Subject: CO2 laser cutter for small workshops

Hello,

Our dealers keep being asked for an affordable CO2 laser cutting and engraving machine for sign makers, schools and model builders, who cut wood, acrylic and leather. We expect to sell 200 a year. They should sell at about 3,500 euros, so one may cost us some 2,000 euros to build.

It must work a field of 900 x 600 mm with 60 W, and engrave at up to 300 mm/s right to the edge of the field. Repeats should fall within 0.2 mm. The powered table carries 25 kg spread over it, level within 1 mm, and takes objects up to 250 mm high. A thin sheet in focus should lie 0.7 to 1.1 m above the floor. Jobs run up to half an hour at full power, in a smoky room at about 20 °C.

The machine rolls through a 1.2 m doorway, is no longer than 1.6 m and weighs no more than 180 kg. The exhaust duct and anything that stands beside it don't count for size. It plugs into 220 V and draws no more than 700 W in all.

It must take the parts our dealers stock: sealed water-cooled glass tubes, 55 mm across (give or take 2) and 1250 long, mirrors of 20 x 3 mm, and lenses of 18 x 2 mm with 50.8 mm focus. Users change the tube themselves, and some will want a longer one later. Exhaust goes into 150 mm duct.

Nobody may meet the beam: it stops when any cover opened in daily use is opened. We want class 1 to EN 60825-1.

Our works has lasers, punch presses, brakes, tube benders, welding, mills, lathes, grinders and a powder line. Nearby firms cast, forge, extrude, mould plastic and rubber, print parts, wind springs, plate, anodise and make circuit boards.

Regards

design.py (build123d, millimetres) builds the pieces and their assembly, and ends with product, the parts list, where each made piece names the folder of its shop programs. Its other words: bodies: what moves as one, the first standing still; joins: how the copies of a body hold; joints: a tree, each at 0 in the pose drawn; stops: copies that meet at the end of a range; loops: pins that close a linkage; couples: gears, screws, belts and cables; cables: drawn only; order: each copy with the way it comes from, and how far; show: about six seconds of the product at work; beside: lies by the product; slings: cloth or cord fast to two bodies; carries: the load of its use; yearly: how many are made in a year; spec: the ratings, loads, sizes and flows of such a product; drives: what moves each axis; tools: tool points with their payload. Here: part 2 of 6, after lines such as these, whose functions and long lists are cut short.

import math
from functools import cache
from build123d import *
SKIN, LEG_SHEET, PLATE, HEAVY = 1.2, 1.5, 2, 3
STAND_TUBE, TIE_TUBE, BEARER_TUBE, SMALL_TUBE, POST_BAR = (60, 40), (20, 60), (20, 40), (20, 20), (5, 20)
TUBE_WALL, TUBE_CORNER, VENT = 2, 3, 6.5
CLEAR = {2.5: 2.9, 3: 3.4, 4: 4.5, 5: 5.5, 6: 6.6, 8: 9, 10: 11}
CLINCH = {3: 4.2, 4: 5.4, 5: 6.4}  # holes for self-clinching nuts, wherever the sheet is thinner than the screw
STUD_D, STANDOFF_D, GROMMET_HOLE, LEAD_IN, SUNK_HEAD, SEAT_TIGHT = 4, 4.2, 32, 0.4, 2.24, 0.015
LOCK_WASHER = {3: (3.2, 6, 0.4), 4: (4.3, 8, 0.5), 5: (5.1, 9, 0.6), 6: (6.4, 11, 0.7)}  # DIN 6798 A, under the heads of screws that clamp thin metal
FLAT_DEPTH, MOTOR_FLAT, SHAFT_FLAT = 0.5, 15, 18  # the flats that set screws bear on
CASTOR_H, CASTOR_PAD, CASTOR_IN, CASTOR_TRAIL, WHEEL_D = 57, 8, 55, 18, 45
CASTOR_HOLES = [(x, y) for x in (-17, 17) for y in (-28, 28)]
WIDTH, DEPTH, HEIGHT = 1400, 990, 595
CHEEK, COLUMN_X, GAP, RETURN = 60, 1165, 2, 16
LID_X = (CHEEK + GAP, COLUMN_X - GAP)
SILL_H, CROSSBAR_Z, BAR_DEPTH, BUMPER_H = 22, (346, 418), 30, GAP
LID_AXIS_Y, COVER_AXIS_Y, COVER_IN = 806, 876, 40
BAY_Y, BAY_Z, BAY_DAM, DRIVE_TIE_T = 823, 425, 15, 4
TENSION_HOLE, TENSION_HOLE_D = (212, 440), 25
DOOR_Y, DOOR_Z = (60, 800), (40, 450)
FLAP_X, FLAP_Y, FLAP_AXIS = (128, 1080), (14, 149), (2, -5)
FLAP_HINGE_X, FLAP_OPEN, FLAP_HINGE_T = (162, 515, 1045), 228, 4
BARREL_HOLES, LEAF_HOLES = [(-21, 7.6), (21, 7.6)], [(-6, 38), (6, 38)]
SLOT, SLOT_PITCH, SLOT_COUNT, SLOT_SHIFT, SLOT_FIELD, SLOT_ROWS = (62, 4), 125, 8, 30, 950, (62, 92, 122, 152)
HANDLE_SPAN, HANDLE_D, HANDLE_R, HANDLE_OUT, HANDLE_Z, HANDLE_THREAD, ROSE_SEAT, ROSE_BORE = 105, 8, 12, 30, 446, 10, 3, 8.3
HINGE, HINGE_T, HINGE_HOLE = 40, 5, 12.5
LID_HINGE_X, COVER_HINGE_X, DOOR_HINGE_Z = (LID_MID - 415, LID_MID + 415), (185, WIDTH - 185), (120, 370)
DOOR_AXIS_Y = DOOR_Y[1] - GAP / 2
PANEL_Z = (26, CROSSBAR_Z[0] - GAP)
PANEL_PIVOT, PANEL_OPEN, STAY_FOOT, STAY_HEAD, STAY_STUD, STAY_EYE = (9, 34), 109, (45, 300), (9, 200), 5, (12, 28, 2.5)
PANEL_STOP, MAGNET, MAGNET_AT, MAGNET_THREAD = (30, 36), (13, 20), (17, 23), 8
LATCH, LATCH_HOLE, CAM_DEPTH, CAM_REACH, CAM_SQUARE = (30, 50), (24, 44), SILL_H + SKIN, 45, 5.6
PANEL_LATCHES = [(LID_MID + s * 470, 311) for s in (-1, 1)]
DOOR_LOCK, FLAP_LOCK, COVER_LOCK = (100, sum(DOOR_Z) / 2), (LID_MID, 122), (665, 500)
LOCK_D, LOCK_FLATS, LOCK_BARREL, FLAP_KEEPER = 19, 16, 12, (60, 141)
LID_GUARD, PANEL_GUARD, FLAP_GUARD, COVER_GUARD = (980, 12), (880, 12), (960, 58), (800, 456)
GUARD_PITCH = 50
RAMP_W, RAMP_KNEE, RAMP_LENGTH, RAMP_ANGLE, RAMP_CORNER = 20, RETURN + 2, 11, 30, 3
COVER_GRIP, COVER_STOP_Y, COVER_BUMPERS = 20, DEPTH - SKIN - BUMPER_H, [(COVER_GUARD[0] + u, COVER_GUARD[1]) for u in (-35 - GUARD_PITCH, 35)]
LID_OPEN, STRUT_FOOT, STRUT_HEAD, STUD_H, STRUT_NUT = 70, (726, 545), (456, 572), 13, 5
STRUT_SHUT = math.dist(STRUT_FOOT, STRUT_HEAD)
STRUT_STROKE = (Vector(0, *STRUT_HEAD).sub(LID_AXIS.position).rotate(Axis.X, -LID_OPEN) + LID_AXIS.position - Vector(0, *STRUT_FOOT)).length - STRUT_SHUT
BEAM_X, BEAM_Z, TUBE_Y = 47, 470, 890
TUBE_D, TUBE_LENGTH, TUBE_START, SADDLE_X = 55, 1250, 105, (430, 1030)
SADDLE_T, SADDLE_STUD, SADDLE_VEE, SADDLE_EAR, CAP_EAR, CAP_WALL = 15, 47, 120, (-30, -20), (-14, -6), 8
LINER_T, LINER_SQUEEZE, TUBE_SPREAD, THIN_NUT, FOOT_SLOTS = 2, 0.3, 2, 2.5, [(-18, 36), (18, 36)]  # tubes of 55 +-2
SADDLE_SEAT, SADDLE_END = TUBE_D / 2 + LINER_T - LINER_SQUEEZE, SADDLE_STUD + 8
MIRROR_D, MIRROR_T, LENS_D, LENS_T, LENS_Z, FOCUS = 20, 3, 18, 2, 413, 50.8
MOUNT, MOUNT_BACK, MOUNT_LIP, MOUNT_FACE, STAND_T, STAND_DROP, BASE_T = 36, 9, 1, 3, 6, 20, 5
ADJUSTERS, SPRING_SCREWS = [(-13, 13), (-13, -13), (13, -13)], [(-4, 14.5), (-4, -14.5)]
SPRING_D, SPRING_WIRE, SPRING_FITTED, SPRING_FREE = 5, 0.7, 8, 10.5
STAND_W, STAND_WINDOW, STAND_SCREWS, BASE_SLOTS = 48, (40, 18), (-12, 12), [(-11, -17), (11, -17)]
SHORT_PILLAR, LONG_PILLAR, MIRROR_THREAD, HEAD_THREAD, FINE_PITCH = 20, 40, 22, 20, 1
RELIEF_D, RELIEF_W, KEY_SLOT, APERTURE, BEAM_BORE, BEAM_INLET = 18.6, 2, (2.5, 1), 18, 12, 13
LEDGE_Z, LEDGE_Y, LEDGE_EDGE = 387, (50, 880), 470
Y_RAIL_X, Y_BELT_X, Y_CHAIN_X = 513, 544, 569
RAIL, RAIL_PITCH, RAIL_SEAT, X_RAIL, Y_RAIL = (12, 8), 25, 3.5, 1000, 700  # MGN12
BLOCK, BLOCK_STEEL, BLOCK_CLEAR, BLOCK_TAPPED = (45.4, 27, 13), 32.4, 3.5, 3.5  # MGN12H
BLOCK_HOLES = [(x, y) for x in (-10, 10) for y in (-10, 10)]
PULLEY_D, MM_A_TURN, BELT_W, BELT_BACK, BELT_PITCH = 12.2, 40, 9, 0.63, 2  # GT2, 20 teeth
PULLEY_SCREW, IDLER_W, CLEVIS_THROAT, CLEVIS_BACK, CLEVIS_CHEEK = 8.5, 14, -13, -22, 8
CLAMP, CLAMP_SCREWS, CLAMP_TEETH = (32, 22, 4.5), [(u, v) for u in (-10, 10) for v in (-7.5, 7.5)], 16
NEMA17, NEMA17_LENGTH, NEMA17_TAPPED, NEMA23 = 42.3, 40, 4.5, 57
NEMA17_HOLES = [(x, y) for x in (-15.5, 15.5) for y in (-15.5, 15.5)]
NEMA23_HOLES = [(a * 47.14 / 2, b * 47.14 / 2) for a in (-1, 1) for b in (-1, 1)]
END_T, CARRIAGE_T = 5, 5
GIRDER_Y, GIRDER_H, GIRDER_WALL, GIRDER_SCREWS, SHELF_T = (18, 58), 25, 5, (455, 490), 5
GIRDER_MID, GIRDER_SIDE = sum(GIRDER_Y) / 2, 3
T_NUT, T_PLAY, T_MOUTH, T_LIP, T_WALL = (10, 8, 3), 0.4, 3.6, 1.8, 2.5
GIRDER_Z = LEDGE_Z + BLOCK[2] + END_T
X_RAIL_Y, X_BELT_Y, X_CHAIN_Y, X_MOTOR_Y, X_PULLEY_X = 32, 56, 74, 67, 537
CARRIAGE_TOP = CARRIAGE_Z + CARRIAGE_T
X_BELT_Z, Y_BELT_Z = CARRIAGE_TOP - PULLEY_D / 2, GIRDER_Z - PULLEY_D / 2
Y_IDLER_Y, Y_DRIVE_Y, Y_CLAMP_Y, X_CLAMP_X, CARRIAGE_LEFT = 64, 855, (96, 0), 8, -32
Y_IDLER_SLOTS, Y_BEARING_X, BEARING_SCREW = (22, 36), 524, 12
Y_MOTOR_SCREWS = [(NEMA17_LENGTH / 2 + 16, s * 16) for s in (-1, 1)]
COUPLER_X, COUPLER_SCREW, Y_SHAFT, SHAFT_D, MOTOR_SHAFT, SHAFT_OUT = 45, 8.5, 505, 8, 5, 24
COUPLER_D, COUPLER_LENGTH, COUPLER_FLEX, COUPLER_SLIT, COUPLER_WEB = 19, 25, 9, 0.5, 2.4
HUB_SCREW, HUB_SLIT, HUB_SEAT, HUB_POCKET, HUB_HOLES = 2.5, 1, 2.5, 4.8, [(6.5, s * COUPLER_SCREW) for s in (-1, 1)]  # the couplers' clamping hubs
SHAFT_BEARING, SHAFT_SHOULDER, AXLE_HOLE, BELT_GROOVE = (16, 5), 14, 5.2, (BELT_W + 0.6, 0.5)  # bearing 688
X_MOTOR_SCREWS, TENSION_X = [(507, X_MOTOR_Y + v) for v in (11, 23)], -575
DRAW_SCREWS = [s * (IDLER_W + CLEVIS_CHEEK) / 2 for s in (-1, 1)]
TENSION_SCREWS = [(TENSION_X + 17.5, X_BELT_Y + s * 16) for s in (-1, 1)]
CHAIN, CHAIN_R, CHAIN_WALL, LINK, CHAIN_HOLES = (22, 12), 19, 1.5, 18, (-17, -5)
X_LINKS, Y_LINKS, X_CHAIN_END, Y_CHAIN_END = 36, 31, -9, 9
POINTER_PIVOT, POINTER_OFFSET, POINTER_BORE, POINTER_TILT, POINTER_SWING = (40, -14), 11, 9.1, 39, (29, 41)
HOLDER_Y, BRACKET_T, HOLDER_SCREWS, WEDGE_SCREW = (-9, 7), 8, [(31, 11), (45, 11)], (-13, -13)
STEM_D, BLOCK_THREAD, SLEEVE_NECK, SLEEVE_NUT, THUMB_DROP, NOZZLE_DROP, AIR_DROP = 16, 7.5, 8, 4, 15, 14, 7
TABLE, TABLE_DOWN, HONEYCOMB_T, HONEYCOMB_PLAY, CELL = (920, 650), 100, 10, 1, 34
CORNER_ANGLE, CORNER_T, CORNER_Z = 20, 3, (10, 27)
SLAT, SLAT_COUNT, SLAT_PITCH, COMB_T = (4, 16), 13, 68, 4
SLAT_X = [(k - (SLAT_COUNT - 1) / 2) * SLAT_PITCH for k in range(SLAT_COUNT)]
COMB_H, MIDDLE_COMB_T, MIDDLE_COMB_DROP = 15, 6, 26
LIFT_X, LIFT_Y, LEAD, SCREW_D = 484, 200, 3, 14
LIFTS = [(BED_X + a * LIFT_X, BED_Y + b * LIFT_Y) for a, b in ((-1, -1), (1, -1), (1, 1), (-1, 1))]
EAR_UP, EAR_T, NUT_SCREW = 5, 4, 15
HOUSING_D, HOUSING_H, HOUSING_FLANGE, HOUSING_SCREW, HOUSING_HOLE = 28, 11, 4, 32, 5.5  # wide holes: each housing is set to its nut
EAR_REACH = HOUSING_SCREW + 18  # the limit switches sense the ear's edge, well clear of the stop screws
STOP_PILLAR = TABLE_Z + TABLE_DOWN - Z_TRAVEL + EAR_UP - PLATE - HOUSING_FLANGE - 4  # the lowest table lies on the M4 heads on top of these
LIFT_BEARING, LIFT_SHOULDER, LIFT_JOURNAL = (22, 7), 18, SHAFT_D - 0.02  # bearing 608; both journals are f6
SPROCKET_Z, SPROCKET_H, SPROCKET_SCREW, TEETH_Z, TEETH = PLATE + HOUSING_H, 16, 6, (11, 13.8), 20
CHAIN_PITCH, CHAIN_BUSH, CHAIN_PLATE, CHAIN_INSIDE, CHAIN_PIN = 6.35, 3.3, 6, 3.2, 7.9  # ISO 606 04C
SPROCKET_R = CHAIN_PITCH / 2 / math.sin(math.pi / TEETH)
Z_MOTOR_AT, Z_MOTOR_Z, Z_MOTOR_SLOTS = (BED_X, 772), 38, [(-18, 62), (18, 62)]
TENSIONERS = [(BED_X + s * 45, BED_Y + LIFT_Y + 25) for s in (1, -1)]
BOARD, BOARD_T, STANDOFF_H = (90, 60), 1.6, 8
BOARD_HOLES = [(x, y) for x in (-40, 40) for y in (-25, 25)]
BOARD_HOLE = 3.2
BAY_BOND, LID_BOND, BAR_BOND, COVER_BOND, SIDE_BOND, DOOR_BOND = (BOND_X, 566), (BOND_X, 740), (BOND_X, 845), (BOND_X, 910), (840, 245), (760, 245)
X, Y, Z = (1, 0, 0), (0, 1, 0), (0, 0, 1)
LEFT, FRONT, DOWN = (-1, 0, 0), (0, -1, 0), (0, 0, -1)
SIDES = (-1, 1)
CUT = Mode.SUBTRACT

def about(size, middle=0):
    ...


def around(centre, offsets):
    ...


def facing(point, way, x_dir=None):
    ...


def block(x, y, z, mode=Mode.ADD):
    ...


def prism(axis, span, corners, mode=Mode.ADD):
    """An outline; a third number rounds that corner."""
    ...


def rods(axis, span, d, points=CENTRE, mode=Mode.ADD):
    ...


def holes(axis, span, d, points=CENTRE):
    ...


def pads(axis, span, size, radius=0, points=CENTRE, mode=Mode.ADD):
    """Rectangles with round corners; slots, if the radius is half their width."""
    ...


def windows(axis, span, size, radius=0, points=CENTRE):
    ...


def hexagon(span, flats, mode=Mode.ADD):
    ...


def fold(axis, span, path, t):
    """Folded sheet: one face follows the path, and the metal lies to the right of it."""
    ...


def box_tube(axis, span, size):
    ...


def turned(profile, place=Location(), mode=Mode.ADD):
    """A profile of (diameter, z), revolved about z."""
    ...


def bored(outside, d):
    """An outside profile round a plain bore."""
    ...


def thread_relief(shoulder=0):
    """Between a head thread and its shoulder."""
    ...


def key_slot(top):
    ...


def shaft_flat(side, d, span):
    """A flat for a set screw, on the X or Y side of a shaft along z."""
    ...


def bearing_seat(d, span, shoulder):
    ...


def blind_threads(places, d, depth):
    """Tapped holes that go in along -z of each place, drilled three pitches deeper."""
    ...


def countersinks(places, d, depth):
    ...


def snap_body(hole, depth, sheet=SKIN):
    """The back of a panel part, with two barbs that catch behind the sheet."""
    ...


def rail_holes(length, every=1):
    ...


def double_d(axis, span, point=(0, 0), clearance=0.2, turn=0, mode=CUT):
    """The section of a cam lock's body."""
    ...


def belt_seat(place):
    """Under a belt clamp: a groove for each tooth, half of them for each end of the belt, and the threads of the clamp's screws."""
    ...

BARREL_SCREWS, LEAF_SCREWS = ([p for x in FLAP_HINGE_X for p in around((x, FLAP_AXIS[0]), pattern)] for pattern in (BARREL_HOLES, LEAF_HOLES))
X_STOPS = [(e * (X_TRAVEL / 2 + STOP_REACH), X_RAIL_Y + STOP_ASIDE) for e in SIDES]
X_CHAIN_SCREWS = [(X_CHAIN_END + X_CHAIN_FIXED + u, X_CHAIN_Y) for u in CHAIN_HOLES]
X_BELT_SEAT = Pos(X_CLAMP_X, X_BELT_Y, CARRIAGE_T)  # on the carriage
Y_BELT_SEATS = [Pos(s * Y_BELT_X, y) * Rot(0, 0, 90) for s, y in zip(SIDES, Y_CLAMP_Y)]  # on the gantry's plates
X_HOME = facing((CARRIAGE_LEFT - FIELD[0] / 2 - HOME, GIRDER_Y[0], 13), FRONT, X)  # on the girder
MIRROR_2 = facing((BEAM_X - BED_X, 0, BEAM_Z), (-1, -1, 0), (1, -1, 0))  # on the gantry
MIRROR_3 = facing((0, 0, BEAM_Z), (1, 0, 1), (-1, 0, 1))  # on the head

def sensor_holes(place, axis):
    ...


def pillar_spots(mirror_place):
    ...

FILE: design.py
ROSE_OUTSIDE = [(12, 6), (18, 2), (18, 0)]


@cache
def make_handle_rose():
    with BuildPart() as rose:
        bored(ROSE_OUTSIDE, CLEAR[4])
        holes(Z, (ROSE_SEAT, ROSE_OUTSIDE[0][1]), ROSE_BORE)
    return rose.part


@cache
def make_tube_cover():
    lip = BAY_Z + BAY_DAM + GAP + SKIN  # turned outward as a grip
    with BuildPart() as cover:
        fold(X, (COVER_IN + GAP, WIDTH - COVER_IN - GAP), [(COVER_AXIS_Y + GAP / 2, HEIGHT), (DEPTH, HEIGHT), (DEPTH, lip), (DEPTH + COVER_GRIP, lip)], SKIN)
        double_d(Y, (DEPTH - SKIN, DEPTH), COVER_LOCK)
        holes(Z, (HEIGHT - SKIN, HEIGHT), CLINCH[4], [(x + s * HINGE_HOLE, COVER_AXIS_Y + HINGE_HOLE) for x in COVER_HINGE_X for s in SIDES])
        holes(Z, (HEIGHT - SKIN, HEIGHT), STUD_D, [COVER_BOND])
    return cover.part


@cache
def make_front_panel():
    (left, right), (low, high) = LID_X, PANEL_Z
    tip = Vector(RAMP_KNEE, high) + Vector(RAMP_LENGTH, 0).rotate(Axis.Z, -RAMP_ANGLE)
    with BuildPart() as panel:
        fold(X, about(RAMP_W + GUARD_PITCH, PANEL_GUARD[0] - GUARD_PITCH / 2), [(RETURN, high), (RAMP_KNEE, high), (tip.X, tip.Y)], SKIN)  # a ramp that lifts the guard switches' plungers
        fillet(panel.edges().filter_by(lambda edge: abs(edge.length - SKIN) < 1e-6).sort_by(Axis.Y)[-2:], RAMP_CORNER)
        fold(X, (left + 2 * SKIN, right - 2 * SKIN), [(RETURN, low), (0, low), (0, high), (RETURN, high)], SKIN)
        fold(Z, (low + 2 * SKIN, high - 2 * SKIN), [(right, RETURN), (right, 0), (left, 0), (left, RETURN)], SKIN)
        windows(Y, (0, SKIN), LATCH_HOLE, 1, PANEL_LATCHES)
        holes(X, LID_X, 7.3, [PANEL_PIVOT])
        holes(X, LID_X, STAY_STUD, [STAY_HEAD])
    return panel.part


BUSH_OUTSIDE, BUSH_BORE = [(7 - 2 * LEAD_IN, 0), (7, LEAD_IN), (7, 4.7), (11, 4.7), (11, 6.5)], 4.2


@cache
def make_pivot_bush():
    with BuildPart() as bush:
        bored(BUSH_OUTSIDE, BUSH_BORE)
    return bush.part


@cache
def make_side_door():
    low, high, through = DOOR_Z[0] + GAP, DOOR_Z[1] - GAP, (WIDTH - SKIN, WIDTH)
    with BuildPart() as door:
        fold(Y, (DOOR_Y[0] + GAP, DOOR_Y[1] - GAP), [(WIDTH - RETURN, high), (WIDTH, high), (WIDTH, low), (WIDTH - RETURN, low)], SKIN)
        double_d(X, through, DOOR_LOCK, turn=90)
        holes(X, through, STUD_D, [DOOR_BOND])
        holes(X, through, CLINCH[4], [(DOOR_AXIS_Y - HINGE_HOLE, z + s * HINGE_HOLE) for z in DOOR_HINGE_Z for s in SIDES])
        windows(X, through, SLOT, SLOT[1] / 2, [(y, z + 12 * k) for y in (540, 620, 700) for z in (80, 370) for k in range(4)])
    return door.part


@cache
def make_floor_flap():
    with BuildPart() as flap:
        fold(X, FLAP_X, [(FLAP_Y[0], 0), (FLAP_Y[1], 0), (FLAP_Y[1], -RETURN)], SKIN)
        double_d(Z, (-SKIN, 0), FLAP_LOCK)
        holes(Z, (-SKIN, 0), CLINCH[4], LEAF_SCREWS)
    return flap.part


CAM_W, CAM_LEAD, CAM_RAMP = 16, 1, 20


@cache
def make_latch_cam():
    """Both edges are ramped, so that it rides up onto its keeper."""
    land = CAM_W / 2 - CAM_LEAD / math.tan(math.radians(CAM_RAMP))
    with BuildPart() as cam:
        pads(Z, (-PLATE, 0), (CAM_W, CAM_REACH + 8), CAM_W / 2, [(0, CAM_REACH / 2 - 4)])
        for s in SIDES:
            prism(Y, about(2 * CAM_REACH), [(s * land, 0), (s * CAM_W / 2, 0), (s * CAM_W / 2, -CAM_LEAD)], CUT)
        windows(Z, (-PLATE, 0), (CAM_SQUARE + 0.2, CAM_SQUARE + 0.2))
    return cam.part


# Table and lift

@cache
def make_table_rail():
    with BuildPart() as rail:
        box_tube(X, about(TABLE[0]), SMALL_TUBE)
    return rail.part


@cache
def make_table_end():
    with BuildPart() as end:
        box_tube(Y, about(TABLE[1] - 2 * SMALL_TUBE[0]), SMALL_TUBE)
        holes(Z, (-SMALL_TUBE[1], 0), VENT)
    return end.part


@cache
def make_table_ear():
    root = TABLE[0] / 2 - LIFT_X
    with BuildPart() as ear:
        prism(Z, (0, EAR_T), [(root, -EAR_REACH), (18, -EAR_REACH, 6), (18, EAR_REACH, 6), (root, EAR_REACH)])
        holes(Z, (0, EAR_T), 20.4)
        holes(Z, (0, EAR_T), CLEAR[4], [(0, s * NUT_SCREW) for s in SIDES])
    return ear.part


@cache
def make_table_corner():
    """Stands above the frame and keeps the honeycomb in its place."""
    leg, t = CORNER_ANGLE, CORNER_T
    with BuildPart() as corner:
        prism(Z, CORNER_Z, [(0, 0), (leg, 0), (leg, t), (t, t), (t, leg), (0, leg)])
    return corner.part


def slat_slots(t, play):
    windows(Y, about(t), (SLAT[0] + play, SLAT[1]), 0, [(x, SMALL_TUBE[1] - SLAT[1] / 2) for x in SLAT_X])


@cache
def make_slat_comb():
    with BuildPart() as comb:
        block(about(TABLE[0] - 70), about(COMB_T), (0, COMB_H))
        slat_slots(COMB_T, 0.5)
    return comb.part


@cache
def make_middle_comb():
    """Carries the slats at half their span. It is welded between the table's ends with its slots level with those of the outer combs."""
    with BuildPart() as comb:
        block(about(TABLE[0] - 2 * SMALL_TUBE[0]), about(MIDDLE_COMB_T), (-MIDDLE_COMB_DROP, COMB_H))
        slat_slots(MIDDLE_COMB_T, 2)
    return comb.part


@cache
def make_slat():
    half, high = SLAT[0] / 2, SLAT[1]
    with BuildPart() as slat:
        prism(Y, about(TABLE[1] - 2 * SMALL_TUBE[0] - 1.5), [(-half, 0), (half, 0), (half, high - 4), (0.6, high), (-0.6, high), (-half, high - 4)])
    return slat.part


@cache
def make_lift_housing():
    with BuildPart() as housing:
        pads(Z, (0, HOUSING_FLANGE), (HOUSING_D, 2 * HOUSING_SCREW + 12), 8)
        rods(Z, (0, HOUSING_H), HOUSING_D - 1)
        bearing_seat(LIFT_BEARING[0], (HOUSING_H - LIFT_BEARING[1], HOUSING_H), LIFT_SHOULDER)
        holes(Z, (0, HOUSING_FLANGE), HOUSING_HOLE, [(0, s * HOUSING_SCREW) for s in SIDES])
    return housing.part


@cache
def make_lift_motor_bracket():
    top = (Z_MOTOR_Z - HEAVY, Z_MOTOR_Z)
    with BuildPart() as bracket:
        fold(X, about(62), [(-31, Z_MOTOR_Z), (40, Z_MOTOR_Z), (40, PLATE + HEAVY), (76, PLATE + HEAVY)], HEAVY)
        holes(Z, top, 38.4)  # NEMA 23 pilot
        holes(Z, top, CLINCH[4], NEMA23_HOLES)
        windows(Z, (PLATE, PLATE + HEAVY), (CLEAR[4], 16), CLEAR[4] / 2, Z_MOTOR_SLOTS)
    return bracket.part


# Y drive

@cache
def make_y_motor_bracket():
    face, tie = NEMA17_LENGTH / 2, LEDGE_Y[1] - Y_DRIVE_Y
    with BuildPart() as bracket:
        fold(Z, about(45), [(face, -22), (face, tie), (face + 26, tie)], PLATE)
        holes(X, (face, face + PLATE), 22.3)  # NEMA 17 pilot
        holes(X, (face, face + PLATE), CLEAR[3], NEMA17_HOLES)
        holes(Y, (tie - PLATE, tie), CLEAR[4], Y_MOTOR_SCREWS)
    return bracket.part


@cache
def make_y_shaft():
    """Ground to h6, and alike at both ends."""
    with BuildPart() as shaft:
        rods(Z, (0, Y_SHAFT), SHAFT_D)
        chamfer(shaft.edges().filter_by(GeomType.CIRCLE), LEAD_IN)
        for span in ((0, SHAFT_FLAT), (Y_SHAFT - SHAFT_FLAT, Y_SHAFT)):
            shaft_flat(X, SHAFT_D, span)
    return shaft.part


@cache
def make_shaft_block():
    base = LEDGE_Z - Y_BELT_Z
    with BuildPart() as part:
        prism(Z, about(10), [(-17, base), (17, base), (17, 12, 6), (-17, 12, 6)])
        bearing_seat(SHAFT_BEARING[0], (0, SHAFT_BEARING[1]), SHAFT_SHOULDER)
        blind_threads([facing((s * BEARING_SCREW, base, 0), FRONT) for s in SIDES], 4, 9)
    return part.part


@cache
def make_idler_bracket():
    face, base = IDLER_W / 2, LEDGE_Z - Y_BELT_Z
    with BuildPart() as bracket:
        fold(Y, about(26), [(Y_IDLER_SLOTS[1] + 8, base), (face, base), (face, 9)], PLATE)
        holes(X, (face, face + PLATE), AXLE_HOLE)
        windows(Z, (base, base + PLATE), (CLEAR[4], 12), CLEAR[4] / 2, [(x, 0) for x in Y_IDLER_SLOTS])
    return bracket.part


@cache
def make_belt_clamp():
    with BuildPart() as clamp:
        pads(Z, (0, CLAMP[2]), CLAMP[:2], 2)
        windows(Z, (0, BELT_GROOVE[1]), (CLAMP[0], BELT_GROOVE[0]))  # presses the teeth of both belt ends into their grooves
        holes(Z, (0, CLAMP[2]), CLEAR[3], CLAMP_SCREWS)
    return clamp.part


# Gantry. Its origin lies under the beam, in the middle of the bed.

@cache
def make_girder():
    """The rail's nuts slide in a T-slot, so that each finds its hole."""
    (front, back), length = GIRDER_Y, about(X_RAIL)
    shelf, roof = X_CHAIN_Y + CHAIN[0] / 2, GIRDER_H - GIRDER_WALL
    room = (T_NUT[1] + T_PLAY, T_NUT[2] + T_PLAY)
    (rib_front, rib_back), rib_low = about(room[0] + 2 * T_WALL, X_RAIL_Y), GIRDER_H - T_LIP - room[1] - T_WALL
    hollow = [(front + GIRDER_SIDE, GIRDER_WALL), (back - GIRDER_SIDE, GIRDER_WALL), (back - GIRDER_SIDE, roof), (rib_back, roof), (rib_back, rib_low),
              (rib_front, rib_low), (rib_front, roof), (front + GIRDER_SIDE, roof)]
    with BuildPart() as girder:
        prism(X, length, [(front, 0, 0.5), (shelf, 0, 0.5), (shelf, SHELF_T, 0.5), (back, SHELF_T, 0.5), (back, GIRDER_H, 0.5), (front, GIRDER_H, 0.5)])
        prism(X, length, [(*corner, 1) for corner in hollow], CUT)
        windows(X, length, room, T_PLAY, [(X_RAIL_Y, GIRDER_H - T_LIP - room[1] / 2)])
        block(length, about(T_MOUTH, X_RAIL_Y), (GIRDER_H - T_LIP, GIRDER_H), CUT)
        holes(Z, (GIRDER_H / 2, GIRDER_H), 5, X_STOPS)
        holes(Z, (0, GIRDER_H / 2), 4, [(s * x, GIRDER_MID) for s in SIDES for x in GIRDER_SCREWS])
        holes(Z, (0, SHELF_T), 3, X_CHAIN_SCREWS)
        holes(Y, (front, front + GIRDER_SIDE), 3, sensor_holes(X_HOME, Y))
    return girder.part


def gantry_plate(side, reach, back):
    through, inner, tongue = (-END_T, 0), side * (Y_RAIL_X - 20), side * (GIRDER_SCREWS[0] - 10)
    prism(Z, through, [(side * reach, -18, 4), (side * reach, back, 4), (inner, back, 4), (inner, GIRDER_Y[1], 4),
                       (tongue, GIRDER_Y[1], 4), (tongue, GIRDER_Y[0], 4), (inner, GIRDER_Y[0], 4), (inner, -18, 4)])
    holes(Z, through, BLOCK_CLEAR, around((side * Y_RAIL_X, GIRDER_MID), BLOCK_HOLES))
    windows(Z, through, (7, CLEAR[4]), CLEAR[4] / 2, [(side * x, GIRDER_MID) for x in GIRDER_SCREWS])  # set to the rails as welded
    belt_seat(Y_BELT_SEATS[side > 0])


@cache
def make_left_gantry_plate():
    with BuildPart() as plate:
        gantry_plate(-1, -TENSION_X, Y_CLAMP_Y[0] + CLAMP[0] / 2 + 3)
        holes(Z, (-END_T, 0), 4, pillar_spots(MIRROR_2) + TENSION_SCREWS)
    return plate.part


@cache
def make_right_gantry_plate():
    with BuildPart() as plate:
        gantry_plate(1, Y_CHAIN_X + 7, 103)
        holes(Z, (-END_T, 0), 4, X_MOTOR_SCREWS)
        holes(Z, (-END_T, 0), 3, [(Y_CHAIN_X, Y_CHAIN_END + v) for v in CHAIN_HOLES])
    return plate.part


@cache
def make_x_motor_bracket():
    wall, axis = (X_MOTOR_Y - PLATE, X_MOTOR_Y), (X_PULLEY_X, X_BELT_Z - GIRDER_Z)
    with BuildPart() as bracket:
        fold(X, (X_PULLEY_X - 36, X_PULLEY_X + 21), [(X_MOTOR_Y + 30, 0), (wall[0], 0), (wall[0], axis[1] + 22)], PLATE)
        block((X_PULLEY_X, X_PULLEY_X + 21), (wall[0], X_MOTOR_Y + 30), (0, 12), CUT)  # passes the Y belt
        holes(Y, wall, 22.3, [axis])  # NEMA 17 pilot
        holes(Y, wall, CLEAR[3], around(axis, NEMA17_HOLES))
        holes(Z, (0, PLATE), CLEAR[4], X_MOTOR_SCREWS)
    return bracket.part


@cache
def make_tension_bracket():
    high = X_BELT_Z - GIRDER_Z
    with BuildPart() as bracket:
        fold(Y, about(44, X_BELT_Y), [(TENSION_X + 24, 0), (TENSION_X, 0), (TENSION_X, high + 8)], HEAVY)
        holes(X, (TENSION_X, TENSION_X + HEAVY), CLEAR[4], [(X_BELT_Y + v, high) for v in DRAW_SCREWS])
        holes(Z, (0, HEAVY), CLEAR[4], TENSION_SCREWS)
    return bracket.part


@cache
def make_clevis():
    """A draw screw in each cheek: the two tension the belt, keep the clevis from turning, and set the belt's tracking."""
    half, side = IDLER_W / 2, IDLER_W / 2 + CLEVIS_CHEEK
    with BuildPart() as clevis:
        prism(Z, about(12), [(CLEVIS_BACK, -side), (6, -side), (6, -half), (CLEVIS_THROAT, -half, 3.5), (CLEVIS_THROAT, half, 3.5), (6, half), (6, side), (CLEVIS_BACK, side)])
        holes(Y, (-side, 0), AXLE_HOLE)
        holes(Y, (0, side), 5)
        blind_threads([facing((CLEVIS_BACK, v, 0), LEFT) for v in DRAW_SCREWS], 4, 14)
    return clevis.part


def pillar_outside(height):
    return [(10 - 2 * LEAD_IN, height), (10, height - LEAD_IN), (10, 0)]


def pillar(height):
    with BuildPart() as part:
        bored(pillar_outside(height), CLEAR[4])
    return part.part


@cache
def make_short_pillar():
    return pillar(SHORT_PILLAR)


@cache
def make_long_pillar():
    return pillar(LONG_PILLAR)


@cache
def make_stop_pillar():
    return pillar(STOP_PILLAR)


# Mirror mounts. Their origin is the middle of the mirror's face, with z pointing behind it.

@cache
def make_mirror_plate():
    through = (-MOUNT_LIP, MOUNT_BACK)
    with BuildPart() as plate:
        pads(Z, through, (MOUNT, MOUNT), 3)
        holes(Z, through, APERTURE)
        holes(Z, (0, MOUNT_BACK), MIRROR_THREAD - FINE_PITCH)
        holes(Z, (MIRROR_T - 1, MOUNT_BACK), MIRROR_THREAD)
        holes(Z, through, 4, ADJUSTERS)
        holes(Z, through, CLEAR[3], SPRING_SCREWS)
    return plate.part


MIRROR_RING_OUTSIDE = [(MIRROR_THREAD - 1.2, 0), (MIRROR_THREAD, 0.6), (MIRROR_THREAD, 7)]


@cache
def make_mirror_ring():
    with BuildPart() as ring:
        bored(MIRROR_RING_OUTSIDE, BEAM_BORE)
        key_slot(MIRROR_RING_OUTSIDE[-1][1])
    return ring.part


@cache
def make_mirror_stand():
    through = (-MOUNT_FACE - STAND_T, -MOUNT_FACE)
    with BuildPart() as stand:
        prism(Z, through, [(-STAND_W / 2, -STAND_DROP), (STAND_W / 2, -STAND_DROP), (STAND_W / 2, MOUNT / 2, 3), (-STAND_W / 2, MOUNT / 2, 3)])
        windows(Z, through, STAND_WINDOW, 7)  # passes all that the mirror takes at 45 degrees
        holes(Z, through, 3, SPRING_SCREWS)
        blind_threads([facing((x, -STAND_DROP, sum(through) / 2), FRONT) for x in STAND_SCREWS], 3, 6.5)
    return stand.part


@cache
def make_mirror_base():
    through = (-STAND_DROP - BASE_T, -STAND_DROP)
    with BuildPart() as base:
        pads(Y, through, (MOUNT + 4, 25), 2, [(0, -13)])
        countersinks([facing((x, through[0], -MOUNT_FACE - STAND_T / 2), FRONT) for x in STAND_SCREWS], 3, BASE_T)
        windows(Y, through, (8, CLEAR[4]), CLEAR[4] / 2, BASE_SLOTS)
    return base.part


# Head. Its z axis is the beam.

@cache
def make_carriage_plate():
    through, back, right = (0, CARRIAGE_T), X_CHAIN_Y + 8, X_CLAMP_X + CLAMP[0] / 2 + 2
    with BuildPart() as plate:
        prism(Z, through, [(CARRIAGE_LEFT, -20, 3), (20, -20, 3), (right, HOLDER_Y[0], 3), (51, HOLDER_Y[0], 3), (51, 18, 3), (right, 30, 3), (right, back, 3), (CARRIAGE_LEFT, back, 3)])
        holes(Z, through, HEAD_THREAD + 0.3)
        holes(Z, through, CLEAR[3], [*around((0, X_RAIL_Y), BLOCK_HOLES), *HOLDER_SCREWS, WEDGE_SCREW])
        holes(Z, through, 3, [(X_CHAIN_END + u, X_CHAIN_Y) for u in CHAIN_HOLES])
        belt_seat(X_BELT_SEAT)
    return plate.part


@cache
def make_head_block():
    """Its 45 degree face carries the third mirror's plate."""
    base, slant = CARRIAGE_TOP - BEAM_Z, -MOUNT_FACE * math.sqrt(2)
    face = Pos(0, 0, -BEAM_Z) * MIRROR_3
    with BuildPart() as part:
        prism(Y, about(MOUNT), [(-18, base), (15, base), (15, slant - 15), (slant - 11, 11), (-18, 11)])
        holes(Z, (base, 11), HEAD_THREAD - FINE_PITCH)
        holes(Z, (base, base + BLOCK_THREAD), HEAD_THREAD)
        holes(X, (-18, 0), BEAM_INLET)
        blind_threads([face * Pos(x, y, -MOUNT_FACE) for x, y in SPRING_SCREWS] + [facing((*WEDGE_SCREW, base), DOWN)], 3, 7)
    return part.part


SLEEVE_OUTSIDE = [(HEAD_THREAD - 1.2, 11), (HEAD_THREAD, 10.4), (HEAD_THREAD, -SLEEVE_NECK), (26, -SLEEVE_NECK), (28, -SLEEVE_NECK - 1), (28, -22)]


@cache
def make_head_sleeve():
    """It is turned until its thumb screw points to the left, and locked there by its nut."""
    with BuildPart() as sleeve:
        bored(SLEEVE_OUTSIDE, STEM_D)
        thread_relief(-SLEEVE_NECK)
        holes(X, (-14, 0), 4, [(0, -THUMB_DROP)])
    return sleeve.part


STEM_FIT = STEM_D - 0.06
STEM_OUTSIDE, CELL_OUTSIDE = [(STEM_FIT - 1, 42), (STEM_FIT, 41.5), (STEM_FIT, 8)], [(23, -NOZZLE_DROP), (24, 0.5 - NOZZLE_DROP), (24, 8)]
LENS_SEAT, CELL_THREAD = [(HEAD_THREAD - FINE_PITCH, -NOZZLE_DROP), (HEAD_THREAD - FINE_PITCH, 1), (LENS_D + 0.2, 1), (LENS_D + 0.2, LENS_T)], (-NOZZLE_DROP, -1)


@cache
def make_lens_tube():
    """Its origin is the underside of the lens."""
    with BuildPart() as tube:
        bored(STEM_OUTSIDE + CELL_OUTSIDE[::-1] + LENS_SEAT, BEAM_BORE)
        holes(Z, CELL_THREAD, HEAD_THREAD)
    return tube.part


LENS_RING_OUTSIDE, LENS_RING_BORE = [(17.5, 0), (17.5, 2), (HEAD_THREAD - 1.2, 2), (HEAD_THREAD, 2.6), (HEAD_THREAD, 5.5)], 14


@cache
def make_lens_ring():
    with BuildPart() as ring:
        bored(LENS_RING_OUTSIDE, LENS_RING_BORE)
        key_slot(LENS_RING_OUTSIDE[-1][1])
    return ring.part


NOZZLE_OUTSIDE, NOZZLE_CONE = [(HEAD_THREAD - 1.2, 8), (HEAD_THREAD, 7.4), (HEAD_THREAD, 0), (22, 0)], [(5, -29), (22, -12)]
NOZZLE_STEPS, JET_D = [(BEAM_BORE, -12), (6, -23)], 2.5


@cache
def make_nozzle():
    with BuildPart() as nozzle:
        bored(NOZZLE_OUTSIDE + NOZZLE_CONE[::-1], JET_D)
        for d, z in NOZZLE_STEPS:
            turned([(0, NOZZLE_OUTSIDE[0][1]), (d, NOZZLE_OUTSIDE[0][1]), (d, z), (0, z - 0.3 * d)], mode=CUT)
        thread_relief()
        holes(Y, (-11, 0), 5, [(0, -AIR_DROP)])
    return nozzle.part


HOLDER_PLACE = Pos(POINTER_PIVOT[0], 0, POINTER_PIVOT[1]) * Rot(0, POINTER_TILT, 0)
POINTER_PLACE = HOLDER_PLACE * Pos(POINTER_OFFSET, 0)


@cache
def make_pointer_bracket():
    (x, z), through = POINTER_PIVOT, (HOLDER_Y[1], HOLDER_Y[1] + BRACKET_T)
    left, right = HOLDER_SCREWS[0][0] - 4, HOLDER_SCREWS[1][0] + 4
    with BuildPart() as bracket:
        prism(Y, through, [(left, 0), (left, z - 7, 4), (right, z - 7, 4), (right, 0)])
        holes(Y, through, 4, [(x, z)])
        blind_threads([Pos(*p) for p in HOLDER_SCREWS], 3, 6.5)
    return bracket.part


@cache
def make_pointer_holder():
    """It swings on its thumb screw to follow the focus: 39 degrees with the lens tube up, 31 with it down. The corners of its top meet the carriage."""
    middle, half, land = sum(POINTER_SWING) / 2, math.radians(POINTER_SWING[1] - POINTER_SWING[0]) / 2, 8
    top = (-POINTER_PIVOT[1] - land * math.sin(half)) / math.cos(half)
    corners = [tuple(Vector(u, top).rotate(Axis.Z, middle))[:2] for u in (land, -land)]
    with BuildPart() as holder:
        prism(Y, HOLDER_Y, [(-5, -7), (POINTER_OFFSET + 7, -7), (POINTER_OFFSET + 7, 7), *corners])
        holes(Z, (-7, 16), POINTER_BORE, [(POINTER_OFFSET, 0)])
        holes(Y, HOLDER_Y, CLEAR[4])
        holes(Y, (HOLDER_Y[0], 0), 3, [(POINTER_OFFSET, 0)])
    return holder.part


# Tube clamps and interlock board

@cache
def make_tube_foot():
    """Its slots set the tube sideways, and the nuts on its two studs set the tube's height, each by 4 either way."""
    with BuildPart() as foot:
        pads(Z, (0, HEAVY), (52, 2 * SADDLE_END), 4)
        holes(Z, (0, HEAVY), 5, [(0, s * SADDLE_STUD) for s in SIDES])
        windows(Z, (0, HEAVY), (CLEAR[4], CLEAR[4] + 8), CLEAR[4] / 2, FOOT_SLOTS)
    return foot.part


@cache
def make_tube_saddle():
    """A vee, which centres a tube of any diameter."""
    flank, (low, high), floor = math.radians(SADDLE_VEE / 2), SADDLE_EAR, -SADDLE_SEAT - TUBE_SPREAD
    root, mouth = ((z + SADDLE_SEAT / math.sin(flank)) * math.tan(flank) for z in (floor, high))
    half = [(30, floor - 7), (38, low), (SADDLE_END, low), (SADDLE_END, high), (mouth, high), (root, floor)]
    with BuildPart() as saddle:
        prism(X, about(SADDLE_T), half + [(-y, z) for y, z in half[::-1]])
        holes(Z, SADDLE_EAR, CLEAR[5], [(0, s * SADDLE_STUD) for s in SIDES])
    return saddle.part


@cache
def make_saddle_cap():
    """It stays clear of the saddle, so that its nuts draw it onto the liner; its legs spring apart for a stout tube."""
    inside, (low, high) = SADDLE_SEAT, CAP_EAR
    outside = inside + CAP_WALL
    half = [(SADDLE_END, low), (SADDLE_END, high), (outside, high), (outside, outside, outside - 1)]
    with BuildPart() as cap:
        prism(X, about(SADDLE_T), half + [(-y, *rest) for y, *rest in half[::-1]])
        windows(X, about(SADDLE_T), (2 * inside, 4 * inside), inside, [(0, -inside)])
        holes(Z, CAP_EAR, CLEAR[5], [(0, s * SADDLE_STUD) for s in SIDES])
    return cap.part


@cache
def make_tube_liner():
    with BuildPart() as liner:
        rods(X, about(SADDLE_T + 5), TUBE_D + 2 * LINER_T)
        holes(X, about(SADDLE_T + 5), TUBE_D)
    return liner.part


@cache
def make_interlock_board():
    with BuildPart() as board:
        pads(Z, (0, BOARD_T), BOARD)
        holes(Z, (0, BOARD_T), BOARD_HOLE, BOARD_HOLES)
    return board.part


# Standard parts

KEY = {2.5: 2, 3: 2.5, 4: 3, 5: 4, 6: 5, 8: 6}
FLATS = {4: 7, 5: 8, 6: 10, 8: 13, 10: 16, 12: 18}


def shank(d, length):
    tip = min(0.12 * d, 0.6)
    return [(0, -length), (d - 2 * tip, -length), (d, tip - length)]

@cache
def cap_screw(d, length):
    head = {2.5: 4.5, 3: 5.5, 4: 7, 5: 8.5, 6: 10, 8: 13}[d]
    with BuildPart() as screw:  # ISO 4762
        turned([*shank(d, length), (d, 0), (head, 0), (head, 0.9 * d), (0.9 * head, d), (0, d)])
        hexagon((0.45 * d, d), KEY[d], CUT)
    return screw.part


@cache
def button_screw(d, length):
    head, high = {3: 5.7, 4: 7.6, 6: 10.5}[d], 0.55 * d
    with BuildPart() as screw:  # ISO 7380
        turned([*shank(d, length), (d, 0), (head, 0), (head, 0.15 * high), (0.9 * head, 0.4 * high), (0.5 * head, high), (0, high)])
        hexagon((0.4 * high, high), {3: 2, 4: 2.5, 6: 4}[d], CUT)
    return screw.part


@cache
def countersunk_screw(d, length):
    with BuildPart() as screw:  # ISO 10642
        turned([*shank(d, length), (d, -0.62 * d), (SUNK_HEAD * d, 0), (0, 0)])
        hexagon((-0.44 * d, 0), KEY[d] - 0.5, CUT)
    return screw.part


@cache
def hex_bolt(d, length):
    with BuildPart() as bolt:  # ISO 4017
        turned([*shank(d, length), (d, 0), (0, 0)])
        hexagon((0, 0.64 * d), FLATS[d])
    return bolt.part


@cache
def set_screw(d, length):
    with BuildPart() as screw:  # ISO 4026
        turned([*shank(d, length), (d, 0), (0, 0)])
        hexagon((-0.39 * length, 0), d / 2, CUT)
    return screw.part


@cache
def thumb_screw(length):
    with BuildPart() as screw:
        turned([*shank(4, length), (4, 0), (8, 0), (9, 0.5), (9, 4.5), (8, 5), (0, 5)])
    return screw.part


@cache
def nut(d, high, flats=None):
    with BuildPart() as part:
        hexagon((0, high), flats or FLATS[d])
        holes(Z, (0, high), d)
    return part.part


@cache
def ring(bore, outside, high):
    with BuildPart() as part:
        rods(Z, (0, high), outside)
        holes(Z, (0, high), bore)
    return part.part


def lock_washer(d):
    return ring(*LOCK_WASHER[d])  # drawn flat, without its teeth


def on_washer(d):
    return Pos(0, 0, LOCK_WASHER[d][2])


@cache
def disc(d, high):
    with BuildPart() as part:
        rods(Z, (0, high), d)
    return part.part


@cache
def make_mirror_spring():
    return ring(SPRING_D - 2 * SPRING_WIRE, SPRING_D, SPRING_FITTED)


@cache
def clinch_nut(d):
    body, high = {3: (6.3, 1.5), 4: (7.9, 2), 5: (8.7, 2)}[d]
    with BuildPart() as part:
        bored([(CLINCH[d], -0.9), (CLINCH[d], 0), (body, 0), (body, high)], d)
    return part.part


@cache
def lock_nut(d):
    body, high = {4: (3.2, 5), 5: (4.7, 6.2)}[d]
    with BuildPart() as part:  # ISO 10511
        hexagon((0, body), FLATS[d])
        turned([(0, body), (0.94 * FLATS[d], body), (0.8 * FLATS[d], high), (0, high)])
        holes(Z, (0, high), d)
    return part.part


@cache
def make_gland():
    with BuildPart() as gland:
        turned([(0, -8), (12, -8), (12, 5.5), (16.8, 5.5), (16.8, 16), (12, 22), (0, 22)])
        hexagon((0, 3.5), 15)
        holes(Z, (-8, 22), 6)
    return gland.part


@cache
def make_blanking_plug():
    lip = TENSION_HOLE_D + 3
    with BuildPart() as plug:
        turned([(0, -1), (lip - 1, -1), (lip, 0), (TENSION_HOLE_D, 0), (TENSION_HOLE_D, SKIN), (lip - 1, SKIN), (lip - 4, SKIN + 2), (0, SKIN + 2)])
    return plug.part


@cache
def make_bumper():
    with BuildPart() as bumper:
        turned([(0, -BUMPER_H), (8.4, -BUMPER_H), (10, 0), (0, 0)])
    return bumper.part


@cache
def grommet(sheet):
    lip = GROMMET_HOLE + 3
    with BuildPart() as part:
        turned([(26, -2), (lip - 2, -2), (lip, 0), (GROMMET_HOLE, 0), (GROMMET_HOLE, sheet), (lip, sheet), (lip - 2, sheet + 2), (26, sheet + 2)])
    return part.part


# Bought fittings

@cache
def make_castor_fork():
    axle = (-CASTOR_TRAIL, WHEEL_D / 2 - CASTOR_H)
    with BuildPart() as fork:  # drawn without its swivel
        pads(Z, (-3, 0), (48, 70), 5)
        holes(Z, (-3, 0), CLEAR[6], CASTOR_HOLES)
        rods(Z, (-10.5, -3), 38)
        for x in (-10.3, 10.3):
            prism(X, about(2, x), [(14, -10), (-14, -10), (axle[0] - 9, axle[1] - 7, 4), (axle[0] + 5, axle[1] - 7, 4)])
        rods(X, about(22), 6, [axle])
        pads(X, (11, 13.5), (34, 8), 3, around(axle, [(13, 0)]))  # lever of the wheel brake
    return fork.part


@cache
def make_castor_wheel():
    with BuildPart() as wheel:
        rods(X, about(18), WHEEL_D)
        fillet(wheel.edges().filter_by(GeomType.CIRCLE), 4)
        holes(X, about(18), 6.1)
    return wheel.part


def hinge_leaf(side, knuckles):
    pads(Z, (0, HINGE_T), (HINGE, HINGE / 2 - 5.2), 3, [(0, side * (HINGE / 4 + 2.6))])
    for span in knuckles:
        rods(X, span, 9.6, [(0, HINGE_T)])
        block(span, (0, side * 9), (0.6, HINGE_T))
    countersinks([Pos(s * HINGE_HOLE, side * HINGE_HOLE, HINGE_T) for s in SIDES], 4, HINGE_T)


@cache
def make_fixed_leaf():
    with BuildPart() as leaf:
        hinge_leaf(1, [(-HINGE / 2, -10), (10, HINGE / 2)])
        rods(X, about(HINGE), 4, [(0, HINGE_T)])
    return leaf.part


@cache
def make_moving_leaf():
    with BuildPart() as leaf:
        hinge_leaf(-1, [about(19.6)])
        holes(X, about(HINGE), 4.1, [(0, HINGE_T)])
    return leaf.part


@cache
def make_flap_hinge_barrel():
    with BuildPart() as barrel:
        for span in ((-31, -12), (12, 31)):
            rods(X, span, 9)
            block(span, (0, 11.5), (-FLAP_AXIS[1] - FLAP_HINGE_T, -FLAP_AXIS[1]))
        rods(X, about(60), 4)
        holes(Z, (0, -FLAP_AXIS[1]), CLEAR[3], BARREL_HOLES)
    return barrel.part


@cache
def make_flap_hinge_leaf():
    with BuildPart() as leaf:
        rods(X, about(23.6), 9)
        block(about(23.6), (0, 44), (-FLAP_AXIS[1] - FLAP_HINGE_T, -FLAP_AXIS[1] - SKIN))
        holes(Z, (0, -FLAP_AXIS[1]), CLEAR[4], LEAF_HOLES)
        holes(X, about(24), 4.1)
    return leaf.part


@cache
def make_latch_body():
    with BuildPart() as body:
        pads(Z, (0, 2.5), LATCH, 2)
        chamfer(body.edges().group_by(Axis.Z)[-1], 0.8)
        snap_body(LATCH_HOLE, 13)
        rods(Z, (0.2 - CAM_DEPTH, 0), 14)
        windows(Z, (-10, 2.5), (19, 24), 1.5)
        holes(Z, (-CAM_DEPTH, 0), 8.1)
    return body.part


@cache
def make_latch_spindle():
    with BuildPart() as spindle:
        turned([(0, -CAM_DEPTH), (8, -CAM_DEPTH), (8, -9.9), (17, -9.9), (17, -8), (0, -8)])
        pads(Z, (-8, 1), (16, 4), 2)
        pads(Z, (0.1 - PLATE - CAM_DEPTH, -CAM_DEPTH), (CAM_SQUARE, CAM_SQUARE))
        holes(Z, (-PLATE - CAM_DEPTH, 6 - CAM_DEPTH), 4)
    return spindle.part


@cache
def make_lock_body():
    with BuildPart() as body:
        turned([(0, 0), (23, 0), (23, 1.5), (20, 3), (0, 3)])
        double_d(Z, (0.2 - CAM_DEPTH, 0), clearance=0, mode=Mode.ADD)
        holes(Z, (-CAM_DEPTH, 3), LOCK_BARREL + 0.1)
        holes(Z, (1, 3), LOCK_BARREL + 3.1)
    return body.part


@cache
def make_lock_barrel():
    with BuildPart() as barrel:  # it turns only with its key
        turned([(0, -CAM_DEPTH), (LOCK_BARREL, -CAM_DEPTH), (LOCK_BARREL, 1.1), (LOCK_BARREL + 3, 1.1), (LOCK_BARREL + 3, 3), (0, 3)])
        windows(Z, (-13, 3), (1.6, 7))
        pads(Z, (0.1 - PLATE - CAM_DEPTH, -CAM_DEPTH), (CAM_SQUARE, CAM_SQUARE))
        holes(Z, (-PLATE - CAM_DEPTH, 6 - CAM_DEPTH), 4)
    return barrel.part


@cache
def make_panel_magnet():
    with BuildPart() as magnet:
        rods(Z, (0, MAGNET[1]), MAGNET[0])
        holes(Z, (0, MAGNET_THREAD), 4)
    return magnet.part


@cache
def make_stay_eye():
    d, length, t = STAY_EYE
    with BuildPart() as eye:
        rods(Z, (0, t), d)
        block(about(6), (0, 12), (0, t))
        rods(Y, (11, length), 5, [(0, t)])
        holes(Z, (0, t), STAY_STUD + 0.3)
    return eye.part


@cache
def ball_stud(high):
    with BuildPart() as stud:  # DIN 71803, ball 8
        turned([*shank(6, STRUT_NUT + HEAVY), (6, 0), (5, 0), (5, high), (0, high)])
        hexagon((0, high - 8), 10)
        with Locations((0, 0, high)):
            Sphere(4)
    return stud.part


def ball_socket(z):
    """Its mouth looks along +x."""
    rods(X, (-7, 5), 14, [(0, z)])
    with Locations(facing((0, 0, z), X)):
        Sphere(4.1, mode=CUT)
    holes(X, (0, 5), 6, [(0, z)])


@cache
def make_strut_rod():
    piston = STRUT_SHUT - 45
    with BuildPart() as rod:
        turned([(0, 6), (8, 6), (8, piston), (14.9, piston), (14.9, piston + 10), (0, piston + 10)])
        ball_socket(0)
    return rod.part


@cache
def make_strut_cylinder():
    gland, end = STRUT_SHUT - 45 - STRUT_STROKE, STRUT_SHUT - 20
    with BuildPart() as cylinder:
        turned([(8.1, gland - 20), (18, gland - 20), (18, end), (8, end + 2), (8, STRUT_SHUT - 6), (0, STRUT_SHUT - 6), (0, end - 8), (15, end - 8), (15, gland), (8.1, gland)])
        ball_socket(STRUT_SHUT)
    return cylinder.part


# Bought drive parts

@cache
def profile_rail(length):
    points = [(x, 0) for x in rail_holes(length)]
    with BuildPart() as rail:
        block(about(length), about(RAIL[0]), (0, RAIL[1]))
        windows(X, about(length), (1.6, 1.6), 0, [(s * RAIL[0] / 2, 5.5) for s in SIDES])
        holes(Z, (0, RAIL[1]), 3.5, points)
        holes(Z, (RAIL_SEAT, RAIL[1]), 6, points)
    return rail.part


@cache
def make_t_nut():
    with BuildPart() as part:
        pads(X, about(T_NUT[0]), T_NUT[1:], T_PLAY, [(0, -T_NUT[2] / 2)])
        holes(Z, (-T_NUT[2], 0), 3)
    return part.part


@cache
def make_rail_block():
    with BuildPart() as part:
        block(about(BLOCK[0]), about(BLOCK[1] - 0.6), (3, BLOCK[2] - 0.5))
        block(about(BLOCK_STEEL), about(BLOCK[1]), (3, BLOCK[2]))
        block(about(BLOCK[0]), about(RAIL[0] + 0.06), (0, RAIL[1] + 0.05), CUT)
        holes(Z, (BLOCK[2] - BLOCK_TAPPED, BLOCK[2]), 3, BLOCK_HOLES)
    return part.part


@cache
def make_motor_stator():
    """NEMA 17; its face is z = 0."""
    with BuildPart() as stator:
        pads(Z, (-NEMA17_LENGTH, 0), (NEMA17, NEMA17))
        chamfer(stator.edges().filter_by(Axis.Z), 4)
        rods(Z, (0, 2), 22)
        block(about(16), (NEMA17 / 2, NEMA17 / 2 + 5), (2 - NEMA17_LENGTH, 10 - NEMA17_LENGTH))  # JST PH socket
        holes(Z, (8 - NEMA17_LENGTH, -8), 24.4)
        holes(Z, (-NEMA17_LENGTH, 2), 5.06)
        holes(Z, (-NEMA17_TAPPED, 0), 3, NEMA17_HOLES)
    return stator.part


@cache
def motor_rotor(tail):
    with BuildPart() as rotor:
        rods(Z, (-NEMA17_LENGTH - tail, SHAFT_OUT), MOTOR_SHAFT)
        rods(Z, (8.1 - NEMA17_LENGTH, -8.1), 24)
        shaft_flat(Y, MOTOR_SHAFT, (SHAFT_OUT - MOTOR_FLAT, SHAFT_OUT))
        if tail > MOTOR_FLAT:
            shaft_flat(Y, MOTOR_SHAFT, (-NEMA17_LENGTH - tail, MOTOR_FLAT - NEMA17_LENGTH - tail))
    return rotor.part


@cache
def make_coupler():
    """Pairs of slits, each a quarter turn from the last, let its middle bend. Its slit hubs clamp the shafts at any angle: the gantry is squared here."""
    (low, high), step = about(COUPLER_LENGTH), COUPLER_FLEX / 5
    with BuildPart() as coupler:
        bored([(SHAFT_D + 1, -COUPLER_FLEX / 2), (SHAFT_D + 1, COUPLER_FLEX / 2), (SHAFT_D, COUPLER_FLEX / 2), (SHAFT_D, high - LEAD_IN), (SHAFT_D + 2 * LEAD_IN, high),
               (COUPLER_D, high), (COUPLER_D, low)], MOTOR_SHAFT)
        for k in range(-2, 3):
            with Locations(Pos(0, 0, k * step) * Rot(0, 0, 90 * k + 90)):
                with GridLocations(COUPLER_D + COUPLER_WEB, 0, 2, 1):
                    Box(COUPLER_D, COUPLER_D, COUPLER_SLIT, mode=CUT)
        for s in SIDES:
            block(about(HUB_SLIT), (0, COUPLER_D), (s * 2 * step, s * high), CUT)
        holes(X, (-COUPLER_D, 0), HUB_SCREW, HUB_HOLES)
        holes(X, (0, HUB_SEAT), CLEAR[HUB_SCREW], HUB_HOLES)
        holes(X, (HUB_SEAT, COUPLER_D), HUB_POCKET, HUB_HOLES)
    return coupler.part


@cache
def make_lift_stator():
    """NEMA 23; its face is z = 0."""
    with BuildPart() as stator:
        pads(Z, (-56, 0), (NEMA23, NEMA23), 4)
        windows(Z, (-56, -5), (11, 11), 1, NEMA23_HOLES)
        rods(Z, (0, 1.6), 38.1)
        block((NEMA23 / 2, NEMA23 / 2 + 6), about(16), (-54, -44))  # JST XH socket
        holes(Z, (-46, -10), 36.4)
        holes(Z, (-54, 2), 8.06)
        holes(Z, (-5, 0), 5, NEMA23_HOLES)
    return stator.part


@cache
def make_lift_rotor():
    with BuildPart() as rotor:
        rods(Z, (-53, SHAFT_OUT), SHAFT_D)
        rods(Z, (-45.9, -10.1), 36)
        shaft_flat(Y, SHAFT_D, (SHAFT_OUT - MOTOR_FLAT, SHAFT_OUT))
    return rotor.part


@cache
def pulley(bore):
    with BuildPart() as part:  # teeth left off
        turned([(bore, -6.5), (16, -6.5), (16, -5), (PULLEY_D, -5), (PULLEY_D, 5), (16, 5), (16, 12), (bore, 12)])
        holes(X, (0, 8), 4, [(0, PULLEY_SCREW)])
    return part.part


@cache
def make_idler():
    with BuildPart() as idler:
        turned([(8.06, -6.5), (18, -6.5), (18, -5), (PULLEY_D, -5), (PULLEY_D, 5), (18, 5), (18, 6.5), (8.06, 6.5), (8.06, 3.1), (10.1, 3.1), (10.1, -3.1), (8.06, -3.1)])
    return idler.part


@cache
def make_idler_race():
    with BuildPart() as race:
        rods(Z, about(IDLER_W), 8)
        rods(Z, about(6), 10)
        holes(Z, about(IDLER_W), 5.05)
    return race.part


@cache
def belt(centres):
    with BuildPart() as part:  # an open length whose ends meet under its clamp; drawn closed, and only its back without the teeth
        outside = PULLEY_D + 2 * BELT_BACK
        pads(Y, about(BELT_W), (centres + outside, outside), outside / 2)
        windows(Y, about(BELT_W), (centres + PULLEY_D, PULLEY_D), PULLEY_D / 2)
    return part.part


def sprocket_teeth():
    rods(Z, TEETH_Z, 2 * SPROCKET_R + 3)
    holes(Z, TEETH_Z, CHAIN_BUSH + 0.3, [tuple(p.position)[:2] for p in PolarLocations(SPROCKET_R + 0.2, TEETH).local_locations])


@cache
def make_sprocket():
    with BuildPart() as sprocket:
        sprocket_teeth()
        turned([(0, 0), (11.5, 0), (11.5, 1.5), (22, 1.5), (22, SPROCKET_H), (0, SPROCKET_H)])
        holes(Z, (0, SPROCKET_H), 8)
        holes(X, (0, 11), 4, [(0, SPROCKET_SCREW)])
    return sprocket.part


@cache
def make_tensioner_sprocket():
    with BuildPart() as sprocket:
        sprocket_teeth()
        holes(Z, TEETH_Z, 14.06)
    return sprocket.part


@cache
def make_tensioner_race():
    (low, high), base = TEETH_Z, PLATE + SHORT_PILLAR - SPROCKET_Z
    with BuildPart() as race:
        turned([(4.2, base), (17, base), (17, low - 0.1), (14, low - 0.1), (14, high + 0.1), (17, high + 0.1), (17, base + 8), (4.2, base + 8)])
    return race.part


@cache
def make_lift_chain():
    """Runs anticlockwise round the screws and the motor, and backward round the two tensioners; the links are drawn as two bands, as wide as the pins are long."""
    wheels = [(Vector(*p), way) for p, way in [*[(p, 1) for p in LIFTS[:3]], (TENSIONERS[0], -1), (Z_MOTOR_AT, 1), (TENSIONERS[1], -1), (LIFTS[3], 1)]]
    spans = list(zip(wheels, wheels[1:] + wheels[:1]))
    outward = [(b - a).normalized().rotate(Axis.Z, -math.degrees(math.acos((u - v) * SPROCKET_R / (b - a).length))) for (a, u), (b, v) in spans]
    rollers = []
    for ((a, u), (b, v)), n in zip(spans, outward):
        start, end = a + n * u * SPROCKET_R, b + n * v * SPROCKET_R
        count = int((end - start).length / (2 * CHAIN_PITCH)) - 2
        rollers += [tuple((start + end) / 2 + (end - start).normalized() * 2 * CHAIN_PITCH * (k - (count - 1) / 2))[:2] for k in range(count)]
    inside, band = (TEETH_Z[1] - CHAIN_INSIDE, TEETH_Z[1]), (CHAIN_PIN - CHAIN_INSIDE) / 2
    with BuildPart() as chain:  # every second bush is drawn
        with BuildSketch(Plane.XY.offset(inside[0] - band), Plane.XY.offset(inside[1])):
            for offset_, mode in ((CHAIN_PLATE / 2, Mode.ADD), (-CHAIN_PLATE / 2, CUT)):
                with BuildLine():
                    for ((a, u), (b, v)), n, following in zip(spans, outward, outward[1:] + outward[:1]):
                        reach = v * SPROCKET_R + offset_
                        Line(a + n * (u * SPROCKET_R + offset_), b + n * reach)
                        ThreePointArc(b + n * reach, b + (n + following).normalized() * reach, b + following * reach)
                make_face(mode=mode)
        extrude(amount=band, dir=Z)
        rods(Z, inside, CHAIN_BUSH, rollers)
    return chain.part
